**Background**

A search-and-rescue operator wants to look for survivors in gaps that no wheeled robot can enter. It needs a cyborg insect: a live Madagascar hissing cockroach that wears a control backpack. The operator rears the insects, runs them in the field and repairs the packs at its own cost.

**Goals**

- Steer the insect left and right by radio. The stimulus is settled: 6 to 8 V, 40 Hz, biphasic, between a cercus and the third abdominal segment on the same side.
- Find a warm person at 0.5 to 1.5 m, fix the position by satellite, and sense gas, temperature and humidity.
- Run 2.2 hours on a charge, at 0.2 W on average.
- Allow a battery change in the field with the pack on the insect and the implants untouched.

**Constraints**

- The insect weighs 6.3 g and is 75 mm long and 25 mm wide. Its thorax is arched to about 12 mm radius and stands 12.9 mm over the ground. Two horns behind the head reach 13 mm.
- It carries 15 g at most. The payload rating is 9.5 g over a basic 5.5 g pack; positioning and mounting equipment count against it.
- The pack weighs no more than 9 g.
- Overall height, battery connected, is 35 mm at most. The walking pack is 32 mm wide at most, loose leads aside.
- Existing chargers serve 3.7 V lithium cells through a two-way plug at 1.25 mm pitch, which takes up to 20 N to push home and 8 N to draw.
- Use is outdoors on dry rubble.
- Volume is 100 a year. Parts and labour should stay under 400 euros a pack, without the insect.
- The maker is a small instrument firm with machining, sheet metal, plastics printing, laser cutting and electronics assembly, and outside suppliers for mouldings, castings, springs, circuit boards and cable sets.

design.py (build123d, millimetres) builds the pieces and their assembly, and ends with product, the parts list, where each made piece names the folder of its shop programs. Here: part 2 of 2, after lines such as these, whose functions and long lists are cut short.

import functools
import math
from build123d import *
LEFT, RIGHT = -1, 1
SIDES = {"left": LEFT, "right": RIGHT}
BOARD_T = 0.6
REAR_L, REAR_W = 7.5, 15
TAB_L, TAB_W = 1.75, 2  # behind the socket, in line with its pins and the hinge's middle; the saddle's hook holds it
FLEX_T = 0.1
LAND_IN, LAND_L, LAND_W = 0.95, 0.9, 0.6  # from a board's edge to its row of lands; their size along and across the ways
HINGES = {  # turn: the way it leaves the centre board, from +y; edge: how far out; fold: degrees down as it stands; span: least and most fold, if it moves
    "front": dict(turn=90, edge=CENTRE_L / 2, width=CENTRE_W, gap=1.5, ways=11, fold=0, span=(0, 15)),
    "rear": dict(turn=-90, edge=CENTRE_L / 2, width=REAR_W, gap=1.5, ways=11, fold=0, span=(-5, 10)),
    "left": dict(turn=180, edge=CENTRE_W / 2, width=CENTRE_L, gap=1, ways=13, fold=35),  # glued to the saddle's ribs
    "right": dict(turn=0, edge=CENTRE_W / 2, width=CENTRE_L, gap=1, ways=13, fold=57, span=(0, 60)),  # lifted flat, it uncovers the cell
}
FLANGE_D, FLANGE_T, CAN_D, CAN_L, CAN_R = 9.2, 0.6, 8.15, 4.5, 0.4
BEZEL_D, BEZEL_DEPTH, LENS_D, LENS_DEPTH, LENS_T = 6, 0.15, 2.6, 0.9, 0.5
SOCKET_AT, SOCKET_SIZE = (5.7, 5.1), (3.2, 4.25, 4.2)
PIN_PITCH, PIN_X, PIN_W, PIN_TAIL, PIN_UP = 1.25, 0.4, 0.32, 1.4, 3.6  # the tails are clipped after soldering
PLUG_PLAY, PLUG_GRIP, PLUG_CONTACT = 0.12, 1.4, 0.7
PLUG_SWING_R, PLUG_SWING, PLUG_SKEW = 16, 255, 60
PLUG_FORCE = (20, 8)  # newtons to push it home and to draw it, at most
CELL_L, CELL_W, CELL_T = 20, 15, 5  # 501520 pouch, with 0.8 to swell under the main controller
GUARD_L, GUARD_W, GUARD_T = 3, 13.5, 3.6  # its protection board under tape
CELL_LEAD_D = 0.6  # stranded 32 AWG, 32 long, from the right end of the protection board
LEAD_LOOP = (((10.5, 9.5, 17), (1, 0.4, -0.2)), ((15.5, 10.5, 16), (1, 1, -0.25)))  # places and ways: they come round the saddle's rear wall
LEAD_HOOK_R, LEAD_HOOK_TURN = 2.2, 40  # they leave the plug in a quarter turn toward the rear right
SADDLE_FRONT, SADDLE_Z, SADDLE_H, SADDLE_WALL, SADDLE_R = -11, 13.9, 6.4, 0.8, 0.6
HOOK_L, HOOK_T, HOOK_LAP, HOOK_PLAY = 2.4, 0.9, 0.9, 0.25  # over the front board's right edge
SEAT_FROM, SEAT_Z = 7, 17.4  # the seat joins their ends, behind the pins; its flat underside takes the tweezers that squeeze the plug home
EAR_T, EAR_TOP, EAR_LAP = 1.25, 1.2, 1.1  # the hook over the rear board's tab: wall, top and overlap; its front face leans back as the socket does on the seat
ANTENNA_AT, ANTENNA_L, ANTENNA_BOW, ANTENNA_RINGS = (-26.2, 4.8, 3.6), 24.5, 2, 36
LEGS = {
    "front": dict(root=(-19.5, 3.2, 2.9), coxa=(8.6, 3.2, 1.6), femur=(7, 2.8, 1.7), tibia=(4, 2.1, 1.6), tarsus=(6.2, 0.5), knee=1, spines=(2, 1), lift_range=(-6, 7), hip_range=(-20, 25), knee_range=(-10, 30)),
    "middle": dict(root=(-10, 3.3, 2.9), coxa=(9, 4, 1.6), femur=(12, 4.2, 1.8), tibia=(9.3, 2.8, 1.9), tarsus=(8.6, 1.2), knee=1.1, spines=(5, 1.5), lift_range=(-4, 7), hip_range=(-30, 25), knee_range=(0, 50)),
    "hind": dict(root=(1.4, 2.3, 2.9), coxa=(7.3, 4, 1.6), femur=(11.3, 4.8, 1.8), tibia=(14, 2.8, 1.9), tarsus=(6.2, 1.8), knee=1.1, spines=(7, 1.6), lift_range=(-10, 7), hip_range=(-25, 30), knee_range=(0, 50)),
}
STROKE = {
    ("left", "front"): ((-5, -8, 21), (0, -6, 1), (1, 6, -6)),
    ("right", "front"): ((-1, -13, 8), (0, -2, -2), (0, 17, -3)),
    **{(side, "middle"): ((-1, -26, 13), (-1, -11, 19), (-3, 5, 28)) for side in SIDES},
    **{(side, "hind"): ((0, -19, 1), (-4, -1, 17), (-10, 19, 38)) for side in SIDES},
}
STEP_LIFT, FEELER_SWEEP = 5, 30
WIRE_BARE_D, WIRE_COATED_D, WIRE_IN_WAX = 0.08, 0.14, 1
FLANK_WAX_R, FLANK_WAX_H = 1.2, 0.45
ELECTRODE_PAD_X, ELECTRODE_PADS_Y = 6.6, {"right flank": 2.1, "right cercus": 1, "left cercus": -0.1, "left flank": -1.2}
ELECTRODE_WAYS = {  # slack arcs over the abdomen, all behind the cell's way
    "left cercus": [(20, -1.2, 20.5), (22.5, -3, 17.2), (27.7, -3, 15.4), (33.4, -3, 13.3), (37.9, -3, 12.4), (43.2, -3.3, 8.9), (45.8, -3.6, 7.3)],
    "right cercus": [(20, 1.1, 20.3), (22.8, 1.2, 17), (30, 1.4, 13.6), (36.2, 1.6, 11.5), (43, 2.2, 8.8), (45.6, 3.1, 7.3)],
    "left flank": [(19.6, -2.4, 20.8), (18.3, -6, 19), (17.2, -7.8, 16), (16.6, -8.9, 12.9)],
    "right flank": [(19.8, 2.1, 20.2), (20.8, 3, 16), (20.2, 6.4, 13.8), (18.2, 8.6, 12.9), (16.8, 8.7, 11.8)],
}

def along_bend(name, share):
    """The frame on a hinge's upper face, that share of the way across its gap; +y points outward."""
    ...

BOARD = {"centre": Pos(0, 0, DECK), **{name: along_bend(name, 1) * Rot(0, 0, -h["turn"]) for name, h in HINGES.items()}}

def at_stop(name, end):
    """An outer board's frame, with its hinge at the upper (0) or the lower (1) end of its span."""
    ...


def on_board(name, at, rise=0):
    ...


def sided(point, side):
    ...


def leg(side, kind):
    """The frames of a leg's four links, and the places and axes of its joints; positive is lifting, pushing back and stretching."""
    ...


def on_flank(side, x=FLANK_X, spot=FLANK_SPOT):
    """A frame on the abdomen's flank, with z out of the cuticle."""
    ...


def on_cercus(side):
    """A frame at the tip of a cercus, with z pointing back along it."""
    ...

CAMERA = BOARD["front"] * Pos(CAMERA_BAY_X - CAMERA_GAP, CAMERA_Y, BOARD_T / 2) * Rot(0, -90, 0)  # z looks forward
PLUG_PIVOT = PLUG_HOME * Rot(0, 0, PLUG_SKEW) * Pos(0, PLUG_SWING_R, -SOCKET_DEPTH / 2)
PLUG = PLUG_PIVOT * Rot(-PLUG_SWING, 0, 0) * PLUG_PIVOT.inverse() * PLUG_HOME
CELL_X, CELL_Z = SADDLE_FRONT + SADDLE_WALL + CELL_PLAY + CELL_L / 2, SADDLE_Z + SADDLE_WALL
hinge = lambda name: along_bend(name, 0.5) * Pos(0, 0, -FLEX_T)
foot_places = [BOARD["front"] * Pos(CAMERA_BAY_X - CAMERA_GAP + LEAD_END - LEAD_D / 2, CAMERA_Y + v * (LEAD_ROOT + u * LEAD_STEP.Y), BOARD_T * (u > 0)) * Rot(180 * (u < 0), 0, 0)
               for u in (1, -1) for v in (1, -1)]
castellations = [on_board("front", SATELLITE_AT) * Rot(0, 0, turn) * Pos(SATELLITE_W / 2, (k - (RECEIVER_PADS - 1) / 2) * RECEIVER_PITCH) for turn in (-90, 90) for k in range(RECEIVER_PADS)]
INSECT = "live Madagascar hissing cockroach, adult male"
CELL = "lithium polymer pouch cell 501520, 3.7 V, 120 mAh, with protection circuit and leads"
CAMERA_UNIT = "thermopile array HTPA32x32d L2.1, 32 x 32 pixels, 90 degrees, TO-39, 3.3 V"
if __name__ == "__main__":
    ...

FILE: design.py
    SATELLITE = "GPS module OriginGPS ORG1411 with patch antenna, 2 to 5.5 V"
    HEADER = "Molex PicoBlade 53047-0210 upright header, 2 ways, 1.25 mm, 1 A"
    HOUSING = "Molex PicoBlade 51021-0200 plug with crimp contacts, 2 ways, 1.25 mm, 1 A"
    WIRE = "PTFE-coated platinum wire, 0.08 bare, 0.14 coated, in one length from pad to implant"
    BLACK, AMBER, GREEN, CHIP = "#161413 plastic", "#8f5224 plastic", "#2c9656 plastic", "#33352f plastic"

    bought = lambda name, material, finish, grams: {"bought": name, "material": material, "finish": finish, "grams": grams}
    insect = lambda finish, grams: bought(INSECT, "chitin", finish, grams)
    board = lambda folder: {"folder": folder, "material": "FR4", "finish": GREEN}
    flex = lambda name: {**bought(f"flat flex jumper cable, {HINGES[name]['ways']} ways at 1 mm, 12 um rolled copper in polyimide, tinned solder fingers, cut to size",
                                  "polyimide film", AMBER, 0.012), "flexible": True}
    solder = lambda grams: bought("solder wire SAC305", "tin solder", "tin", grams)

    ALL_LEGS = [(side, kind) for kind in LEGS for side in SIDES]
    NUMBER = {"left": 1, "right": 2}
    part = lambda side, kind, name: f"{kind.title()} {name}-{NUMBER[side]}"
    both = lambda name: [f"{name}-{n}" for n in NUMBER.values()]
    insect_parts = ["Thorax-1", "Abdomen-1", "Tail-1", *both("Feeler"), *(part(*one, name) for one in ALL_LEGS for name in ("coxa", "femur", "tibia", "tarsus"))]
    camera_leads = [f"Camera lead-{n}" for n in (1, 2, 3, 4)]
    camera_parts = ["Thermal camera-1", "Camera lens-1", *camera_leads, *(f"Camera seal-{n}" for n in (1, 2, 3, 4))]
    satellite_parts = ["Satellite receiver-1", "Patch ceramic-1", "Patch electrode-1"]
    socket_parts = ["Battery socket-1", *both("Socket pin")]
    beads = [*(f"Camera solder-{n + 1}" for n in range(len(foot_places))), *(f"Receiver solder-{n + 1}" for n in range(len(castellations)))]
    OUTER = {"front": "Front board-1", "rear": "Rear board-1", "left": "Left wing board-1", "right": "Right wing board-1"}
    strip = lambda name: f"{name.title()} flex hinge-1"

    bodies = {"trunk": ["Thorax-1"],
              "front board": [OUTER["front"], "Climate sensor-1", *satellite_parts, *camera_parts, *beads],
              "rear board": [OUTER["rear"], "Boost converter-1", *socket_parts],
              "right board": [OUTER["right"]],
              "plug": ["Battery plug-1", *both("Plug contact")]}
    joints = [{"name": f"{name} hinge", "type": "hinge", "on": "trunk", "moves": f"{name} board", "at": hinge(name).position, "axis": Vector(-1, 0, 0).rotate(Axis.Z, h["turn"]),
               "range": [end - h["fold"] for end in h["span"]], "flexes": strip(name)} for name, h in HINGES.items() if "span" in h]
    joints[0]["holds_by"] = ["Front cushion-1", OUTER["front"]]
    stops = [{"joint": f"{name} hinge", "at": HINGES[name]["span"][end] - HINGES[name]["fold"], "between": [OUTER[name], "Saddle-1"]}
             for name, ends in {"front": (0, 1), "rear": (0, 1), "right": (1,)}.items() for end in ends]
    joints.append({"name": "plug", "type": "hinge", "on": "trunk", "moves": "plug", "at": PLUG_PIVOT.position, "axis": PLUG_PIVOT.x_axis.direction, "range": [0, PLUG_SWING], "slack": True})

    for side, kind in ALL_LEGS:
        parent, parent_part = "trunk", "Thorax-1"
        for joint, links in (("lift", ["coxa"]), ("hip", ["femur"]), ("knee", ["tibia", "tarsus"])):
            name, body, (at, axis) = f"{side} {kind} {joint}", f"{side} {kind} {links[0]}", leg(side, kind)[joint]
            bodies[body] = [part(side, kind, one) for one in links]
            joints.append({"name": name, "type": "hinge", "on": parent, "moves": body, "at": at, "axis": axis, "range": LEGS[kind][f"{joint}_range"], "holds_by": [parent_part, bodies[body][0]]})
            if joint == "lift":  # it presses furthest down with the knee stretched
                joints[-1]["after"] = {f"{side} {kind} knee": LEGS[kind]["knee_range"][1]}
            parent, parent_part = body, bodies[body][0]
    for side, n in NUMBER.items():
        bodies[f"{side} feeler"] = [f"Feeler-{n}"]
        joints.append({"name": f"{side} feeler", "type": "hinge", "on": "trunk", "moves": f"{side} feeler", "at": sided(ANTENNA_AT, side), "axis": [0, 0, -SIDES[side]], "range": [-5, 40],
                       "holds_by": ["Thorax-1", f"Feeler-{n}"]})

    def wire(d, finish, *stations):
        """A cable through stations of body and point, in the direction of its run; a station may state its own."""
        points = [Vector(s[1]) for s in stations]
        ways = [(points[min(k + 1, len(points) - 1)] - points[max(k - 1, 0)]).normalized() for k in range(len(points))]
        return {"d": d, "finish": finish, "through": [[s[0], p, s[2] if len(s) > 2 else w] for s, p, w in zip(stations, points, ways)]}

    def electrode_run(side, site):
        pad = on_board("rear", (ELECTRODE_PAD_X, ELECTRODE_PADS_Y[f"{side} {site}"]), WIRE_COATED_D / 2).position
        end = (on_cercus(side) if site == "cercus" else on_flank(side) * Pos(0, 0, -FLANK_WAX_H)) * Pos(0, 0, WIRE_IN_WAX)
        way = ELECTRODE_WAYS[f"{side} {site}"]
        return wire(WIRE_COATED_D, "silver", ("rear board", pad, (1, 0, 0)), ("rear board", pad + (1.2, 0, 0), (1, 0, -0.2)),
                    *(("trunk", p) for p in way), ("trunk", end.position, -end.z_axis.direction))

    def jumper(name):
        """The flat cable that a flex jumper is, along its middle way from land to land."""
        inner, outer = along_bend(name, 0) * Pos(0, -LAND_IN, -FLEX_T / 2), along_bend(name, 1) * Pos(0, LAND_IN, -FLEX_T / 2)
        ends = [along_bend(name, share) * Pos(0, 0, -FLEX_T / 2) for share in (0, 1)]
        return wire(FLEX_T, AMBER, *((body, at.position, at.y_axis.direction) for body, at in zip(["trunk"] * 2 + [f"{name} board" if "span" in HINGES[name] else "trunk"] * 2, (inner, *ends, outer))))

    def cell_lead(finish, s):
        start, apart = Vector(CELL_X + (CELL_L - GUARD_L) / 2, GUARD_W / 2, CELL_Z + CELL_T / 2), Vector(0, 0, -s * CELL_LEAD_D / 2)
        end = PLUG * Pos(PIN_X, s * PIN_PITCH / 2, PLUG_GRIP) * Rot(0, 0, LEAD_HOOK_TURN)
        hook = [end * Pos(LEAD_HOOK_R, 0) * Rot(0, -turn, 0) * Pos(LEAD_HOOK_R, 0) for turn in (90, 135, 180)]
        return wire(CELL_LEAD_D, finish, ("trunk", start + apart, (0, 1, 0)), *(("trunk", apart + at, way) for at, way in LEAD_LOOP),
                    *(("plug", frame.position, frame.z_axis.direction) for frame in hook))

    def stride(swinging, left, right, seconds):
        """Half a cycle of the tripod gait: three legs lift and reach forward while the others push. left, right: each side's share of a full stroke."""
        moves = []
        for phase in (0.5, 1):
            move = {}
            for side, kind in ALL_LEGS:
                swings = ((side == "left") == (kind != "middle")) == (swinging == 0)
                fore, middle, aft = STROKE[side, kind]
                share = {"left": left, "right": right}[side] * (2 * phase - 1)
                for joint, mid, end in zip(("lift", "hip", "knee"), middle, fore if swings else aft):
                    move[f"{side} {kind} {joint}"] = mid + (end - mid) * share
                move[f"{side} {kind} lift"] += STEP_LIFT * (swings and phase < 1)
            moves.append({"move": {**move, "left feeler": FEELER_SWEEP * swinging * phase, "right feeler": FEELER_SWEEP * (1 - swinging) * phase}, "seconds": seconds / 2, "steady": True})
        return moves

    walk = lambda left, right, halves: [move for k in range(halves) for move in stride(k % 2, left, right, 0.4)]
    SOLDERED = {"Centre board-1": ["Radio controller-1", "Inertial unit-1", "Main controller-1"], OUTER["front"]: ["Climate sensor-1", "Satellite receiver-1", *camera_leads, *beads],
                OUTER["rear"]: ["Boost converter-1", *both("Socket pin")], OUTER["left"]: ["Gas sensor-1", "Chip antenna-1"]}
    put = lambda copies, way=(0, 0, 1), travel=15: {"put": copies, "from": way, "travel": travel}
    up = lambda name: BOARD[name].z_axis.direction

    product = {
        "name": "Cyborg insect search robot with control backpack",
        "yearly": 100,
        "pieces": {
            "Thorax": insect(BLACK, 2.4),
            "Abdomen": {**insect("#b9782e plastic", 2.6), "inside": "#2a1c12 plastic"},
            "Tail": insect("#33291f plastic", 0.7),
            "Feeler": insect("#5a3f1c plastic", 0.01),
            **{f"{kind.title()} {name}": insect(finish, grams) for kind in LEGS for name, finish, grams in (("coxa", "#3a2014 plastic", 0.03), ("femur", BLACK, 0.04), ("tibia", BLACK, 0.025), ("tarsus", "#2e2418 plastic", 0.005))},
            "Cercus electrode": {"bought": WIRE, "material": "platinum", "finish": "silver"},
            "Flank electrode": {"bought": WIRE, "material": "platinum", "finish": "silver"},
            "Cercus wax": bought("beeswax", "beeswax", "#b5b04e plastic", 0.012),
            "Flank wax": bought("beeswax", "beeswax", "#b8923c plastic", 0.003),
            "Mounting pad": {"folder": "mounting_pad", "material": "foam", "finish": "dark grey foam"},
            "Saddle": {"folder": "saddle", "material": "PA12", "finish": "#e4e0d4 plastic"},
            "Front cushion": {"folder": "front_cushion", "material": "foam", "finish": "dark grey foam"},
            "Cell tape": {"folder": "cell_tape", "material": "PET", "finish": "white plastic", "flexible": True},
            "Cell": bought(CELL, "foil pouch, lithium polymer", "silver foil", 2.2),
            "Cell protection": bought(CELL, "circuit board under polyimide tape", "yellow tape", 0.27),
            "Battery plug": bought(HOUSING, "PA6", "#efe6cf plastic", 0.03),
            "Plug contact": bought(HOUSING, "phosphor bronze", "tin", 0.01),
            "Centre board": board("centre_board"),
            "Front board": board("front_board"),
            "Rear board": board("rear_board"),
            "Left wing board": board("left_wing_board"),
            "Right wing board": board("right_wing_board"),
            "Front flex hinge": flex("front"),
            "Rear flex hinge": flex("rear"),
            "Left flex hinge": flex("left"),
            "Right flex hinge": flex("right"),
            "Radio controller": bought("wireless controller CC1352R, 48 MHz, 352 kB, VQFN-48", "moulded epoxy", CHIP, 0.13),
            "Main controller": bought("microcontroller MSP432P4011, 48 MHz, 2 MB, VQFN-64", "moulded epoxy", CHIP, 0.2),
            "Inertial unit": bought("six-axis inertial sensor MPU-6050, QFN-24", "moulded epoxy", CHIP, 0.04),
            "Boost converter": bought("boost converter TPS61087, set to 12 V, VSON-10", "moulded epoxy", CHIP, 0.02),
            "Battery socket": bought(HEADER, "PA6", "#f3ecd2 plastic", 0.05),
            "Socket pin": bought(HEADER, "phosphor bronze", "tin", 0.005),
            "Gas sensor": bought("gas sensor CCS811, LGA-10", "moulded epoxy", "#4c5250 plastic", 0.02),
            "Chip antenna": bought("ceramic chip antenna 2450AT18A100, 2.4 GHz", "ceramic", "#f1ead6 plastic", 0.02),
            "Climate sensor": bought("temperature and humidity sensor BME280, LGA-8", "nickel silver", "nickel", 0.01),
            "Satellite receiver": bought(SATELLITE, "FR4", "#6f7a34 plastic", 0.2),
            "Patch ceramic": bought(SATELLITE, "ceramic", "#82836f plastic", 1.15),
            "Patch electrode": bought(SATELLITE, "silver", "#efe6c2 paint", 0.05),
            "Thermal camera": bought(CAMERA_UNIT, "nickel-plated steel", "nickel", 0.93),
            "Camera lens": bought(CAMERA_UNIT, "silicon", "#1c1f26 plastic", 0.01),
            "Camera seal": bought(CAMERA_UNIT, "glass", "#2b3a3c plastic", 0.004),
            "Camera lead": bought(CAMERA_UNIT, "gold-plated Kovar", "gold", 0.0075),
            "Camera solder": solder(0.002),
            "Receiver solder": solder(0.001),
        },
        "bodies": bodies,
        "joints": joints,
        "stops": stops,
        "bends": [["Front cushion-1", OUTER["front"]]],
        "balances": True,
        "tools": [{"on": "Thermal camera-1", "at": (CAMERA * Pos(0, 0, CAN_L - LENS_DEPTH)).position, "payload_kg": 0},
                  {"on": "Saddle-1", "at": [0, 0, SADDLE_Z], "payload_kg": 0.0095}],
        "joins": [
            *([one, plate, "solder"] for plate, parts in SOLDERED.items() for one in parts),
            *([strip(name), plate, "solder"] for name in HINGES for plate in ("Centre board-1", OUTER[name])),
            ["Centre board-1", "Saddle-1", "glue"], [OUTER["left"], "Saddle-1", "glue"], ["Front cushion-1", "Saddle-1", "glue"], ["Cell tape-1", "Cell-1", "glue"], ["Cell-1", "Saddle-1", "snap"],
            ["Cell protection-1", "Cell-1", "glue"],  # taped on by the cell's maker
            ["Mounting pad-1", "Saddle-1", "glue"], ["Mounting pad-1", "Thorax-1", "glue"],
            *([wax, "Tail-1", "glue"] for wax in both("Cercus wax")), *([wax, "Abdomen-1", "glue"] for wax in both("Flank wax")),
            *([one, "Tail-1", "glue"] for one in both("Cercus electrode")), *([one, "Abdomen-1", "glue"] for one in both("Flank electrode")),
        ],
        # Supply: the cell gives 3.7 V, 55 mA on average (with the satellite module awake for a third of the time) and 150 mA at most, through its leads and plug to the socket
        # and a 0.5 A fuse on the rear board; each start of the boost converter adds 0.25 A for a millisecond.
        # The plug is the only switch: at rest it hangs beside the saddle, it is pushed in just before release, and pulling it stops everything.
        # 3.3 V, 130 mA: low-drop regulator on the rear board; through the rear hinge to the centre board, and through the other hinges to the outer boards.
        # 2.8 V, 30 mA, always on: regulator on the centre board; through the front hinge to the satellite module, which hibernates between fixes and so leaves the bus free.
        # 12 V, 5 mA: boost converter on the rear board, for the four-channel pulse converter under it. Unless the radio controller holds it on, it stops and the outputs are cleared.
        # Electrodes: one channel and one wire each; 6 to 8 V, 40 Hz, between the cercus and the flank of one side, whose channels swap for the second phase.
        # I2C from the main controller: inertial unit; camera, climate sensor and satellite module (front hinge); gas sensor (left hinge).
        # SPI: main controller to log memory (right hinge, with the microphone's two lines); radio controller to pulse converter (rear hinge).
        # The left hinge also carries the antenna feed, both lamps and the programming lines.
        "cables": [*(electrode_run(side, site) for side in SIDES for site in ("cercus", "flank")), cell_lead("red pvc", LEFT), cell_lead("black pvc", RIGHT), *map(jumper, HINGES)],
        "order": [
            put(insect_parts),
            put(["Mounting pad-1"]),
            # Each board is reflowed on its own. The five then lie face down and flat in a nest, and a hot bar at 250 C solders and bonds one row of fingers a stroke.
            # The four platinum wires are soldered to their pads on the bench, so no iron comes near the insect or the wax.
            {"group": "front", "steps": [put([OUTER["front"]]), put(["Climate sensor-1"]), put(satellite_parts), put(camera_parts, (-1, 0, 0)), {"put": beads, "in_place": "poured"}]},
            {"group": "rear", "steps": [put([OUTER["rear"]]), put(["Boost converter-1"]), put(socket_parts)]},
            {"group": "left", "steps": [put([OUTER["left"]]), put(["Gas sensor-1", "Chip antenna-1"], up("left"))]},
            {"group": "backpack", "steps": [
                put(["Centre board-1"]),
                put(["Main controller-1"], (0, 0, -1)),
                put(["Radio controller-1", "Inertial unit-1"]),
                *(put([strip(name)], (0, 0, -1)) for name in HINGES),
                *(put([f"@{name}"], up(name)) for name in ("front", "rear", "left")),
                {"group": "tray", "steps": [put(["Saddle-1"]), put(["Front cushion-1"])]},
                # The saddle comes up and slides left, so that its hooks pass over the boards, and is glued with epoxy; the wings are then formed warm, the right one on its stop and the left one on its ribs, to which it is glued.
                {"put": ["@tray"], "path": [(0, EAR_LAP + HOOK_PLAY, 0), (0, 0, -20)]}]},
            put(["@backpack"], travel=25),
            put(both("Cercus electrode"), (1, 0, 0)),
            *(put([f"Flank electrode-{n}"], on_flank(side).z_axis.direction, 6) for side, n in NUMBER.items()),
            {"put": [*both("Cercus wax"), *both("Flank wax")], "in_place": "poured"},
            # The cell goes in from the right under the lifted wing, and is drawn out by its tab for charging.
            {"group": "cell", "steps": [put(["Cell-1", "Cell protection-1"]), put(["Cell tape-1"])]},
            put(["@cell"], (0, 1, 0), 22),
            put([OUTER["right"]], up("right")),
            put(bodies["plug"], (0, 1, 0)),  # it comes crimped to the cell's leads
        ],
        "show": [
            {"move": {"front hinge": 12, "rear hinge": 8, "right hinge": -57}, "seconds": 0.6},
            {"move": {f"{name} hinge": 0 for name, h in HINGES.items() if "span" in h}, "seconds": 0.6},
            {"move": {"plug": PLUG_SWING}, "seconds": 1},
            {"light": True, "seconds": 0.3},
            *walk(1, 1, 4),  # straight ahead
            *walk(1, 0.2, 4),  # left cercus: it turns right
            *walk(0.2, 1, 4),  # right cercus: it turns left
        ],
        "spec": {"grams": 13.2, "volts": 3.7, "watts": 0.2, "run_hours": 2.2, "use": "outdoor",  # on rubble, but only dry and as warm as the insect bears, since the boards are bare
                 "loads": [{"on": "Saddle-1", "newtons": PLUG_FORCE[0], "way": (0, 0, -1), "at": (at_stop("rear", 1) * Pos(SEAT_FROM, SOCKET_AT[1])).position},
                           {"on": "Saddle-1", "newtons": PLUG_FORCE[1], "way": (0, 0, 1), "at": (at_stop("rear", 0) * Pos(REAR_L + TAB_L, REAR_W / 2, BOARD_T)).position}]},
    }
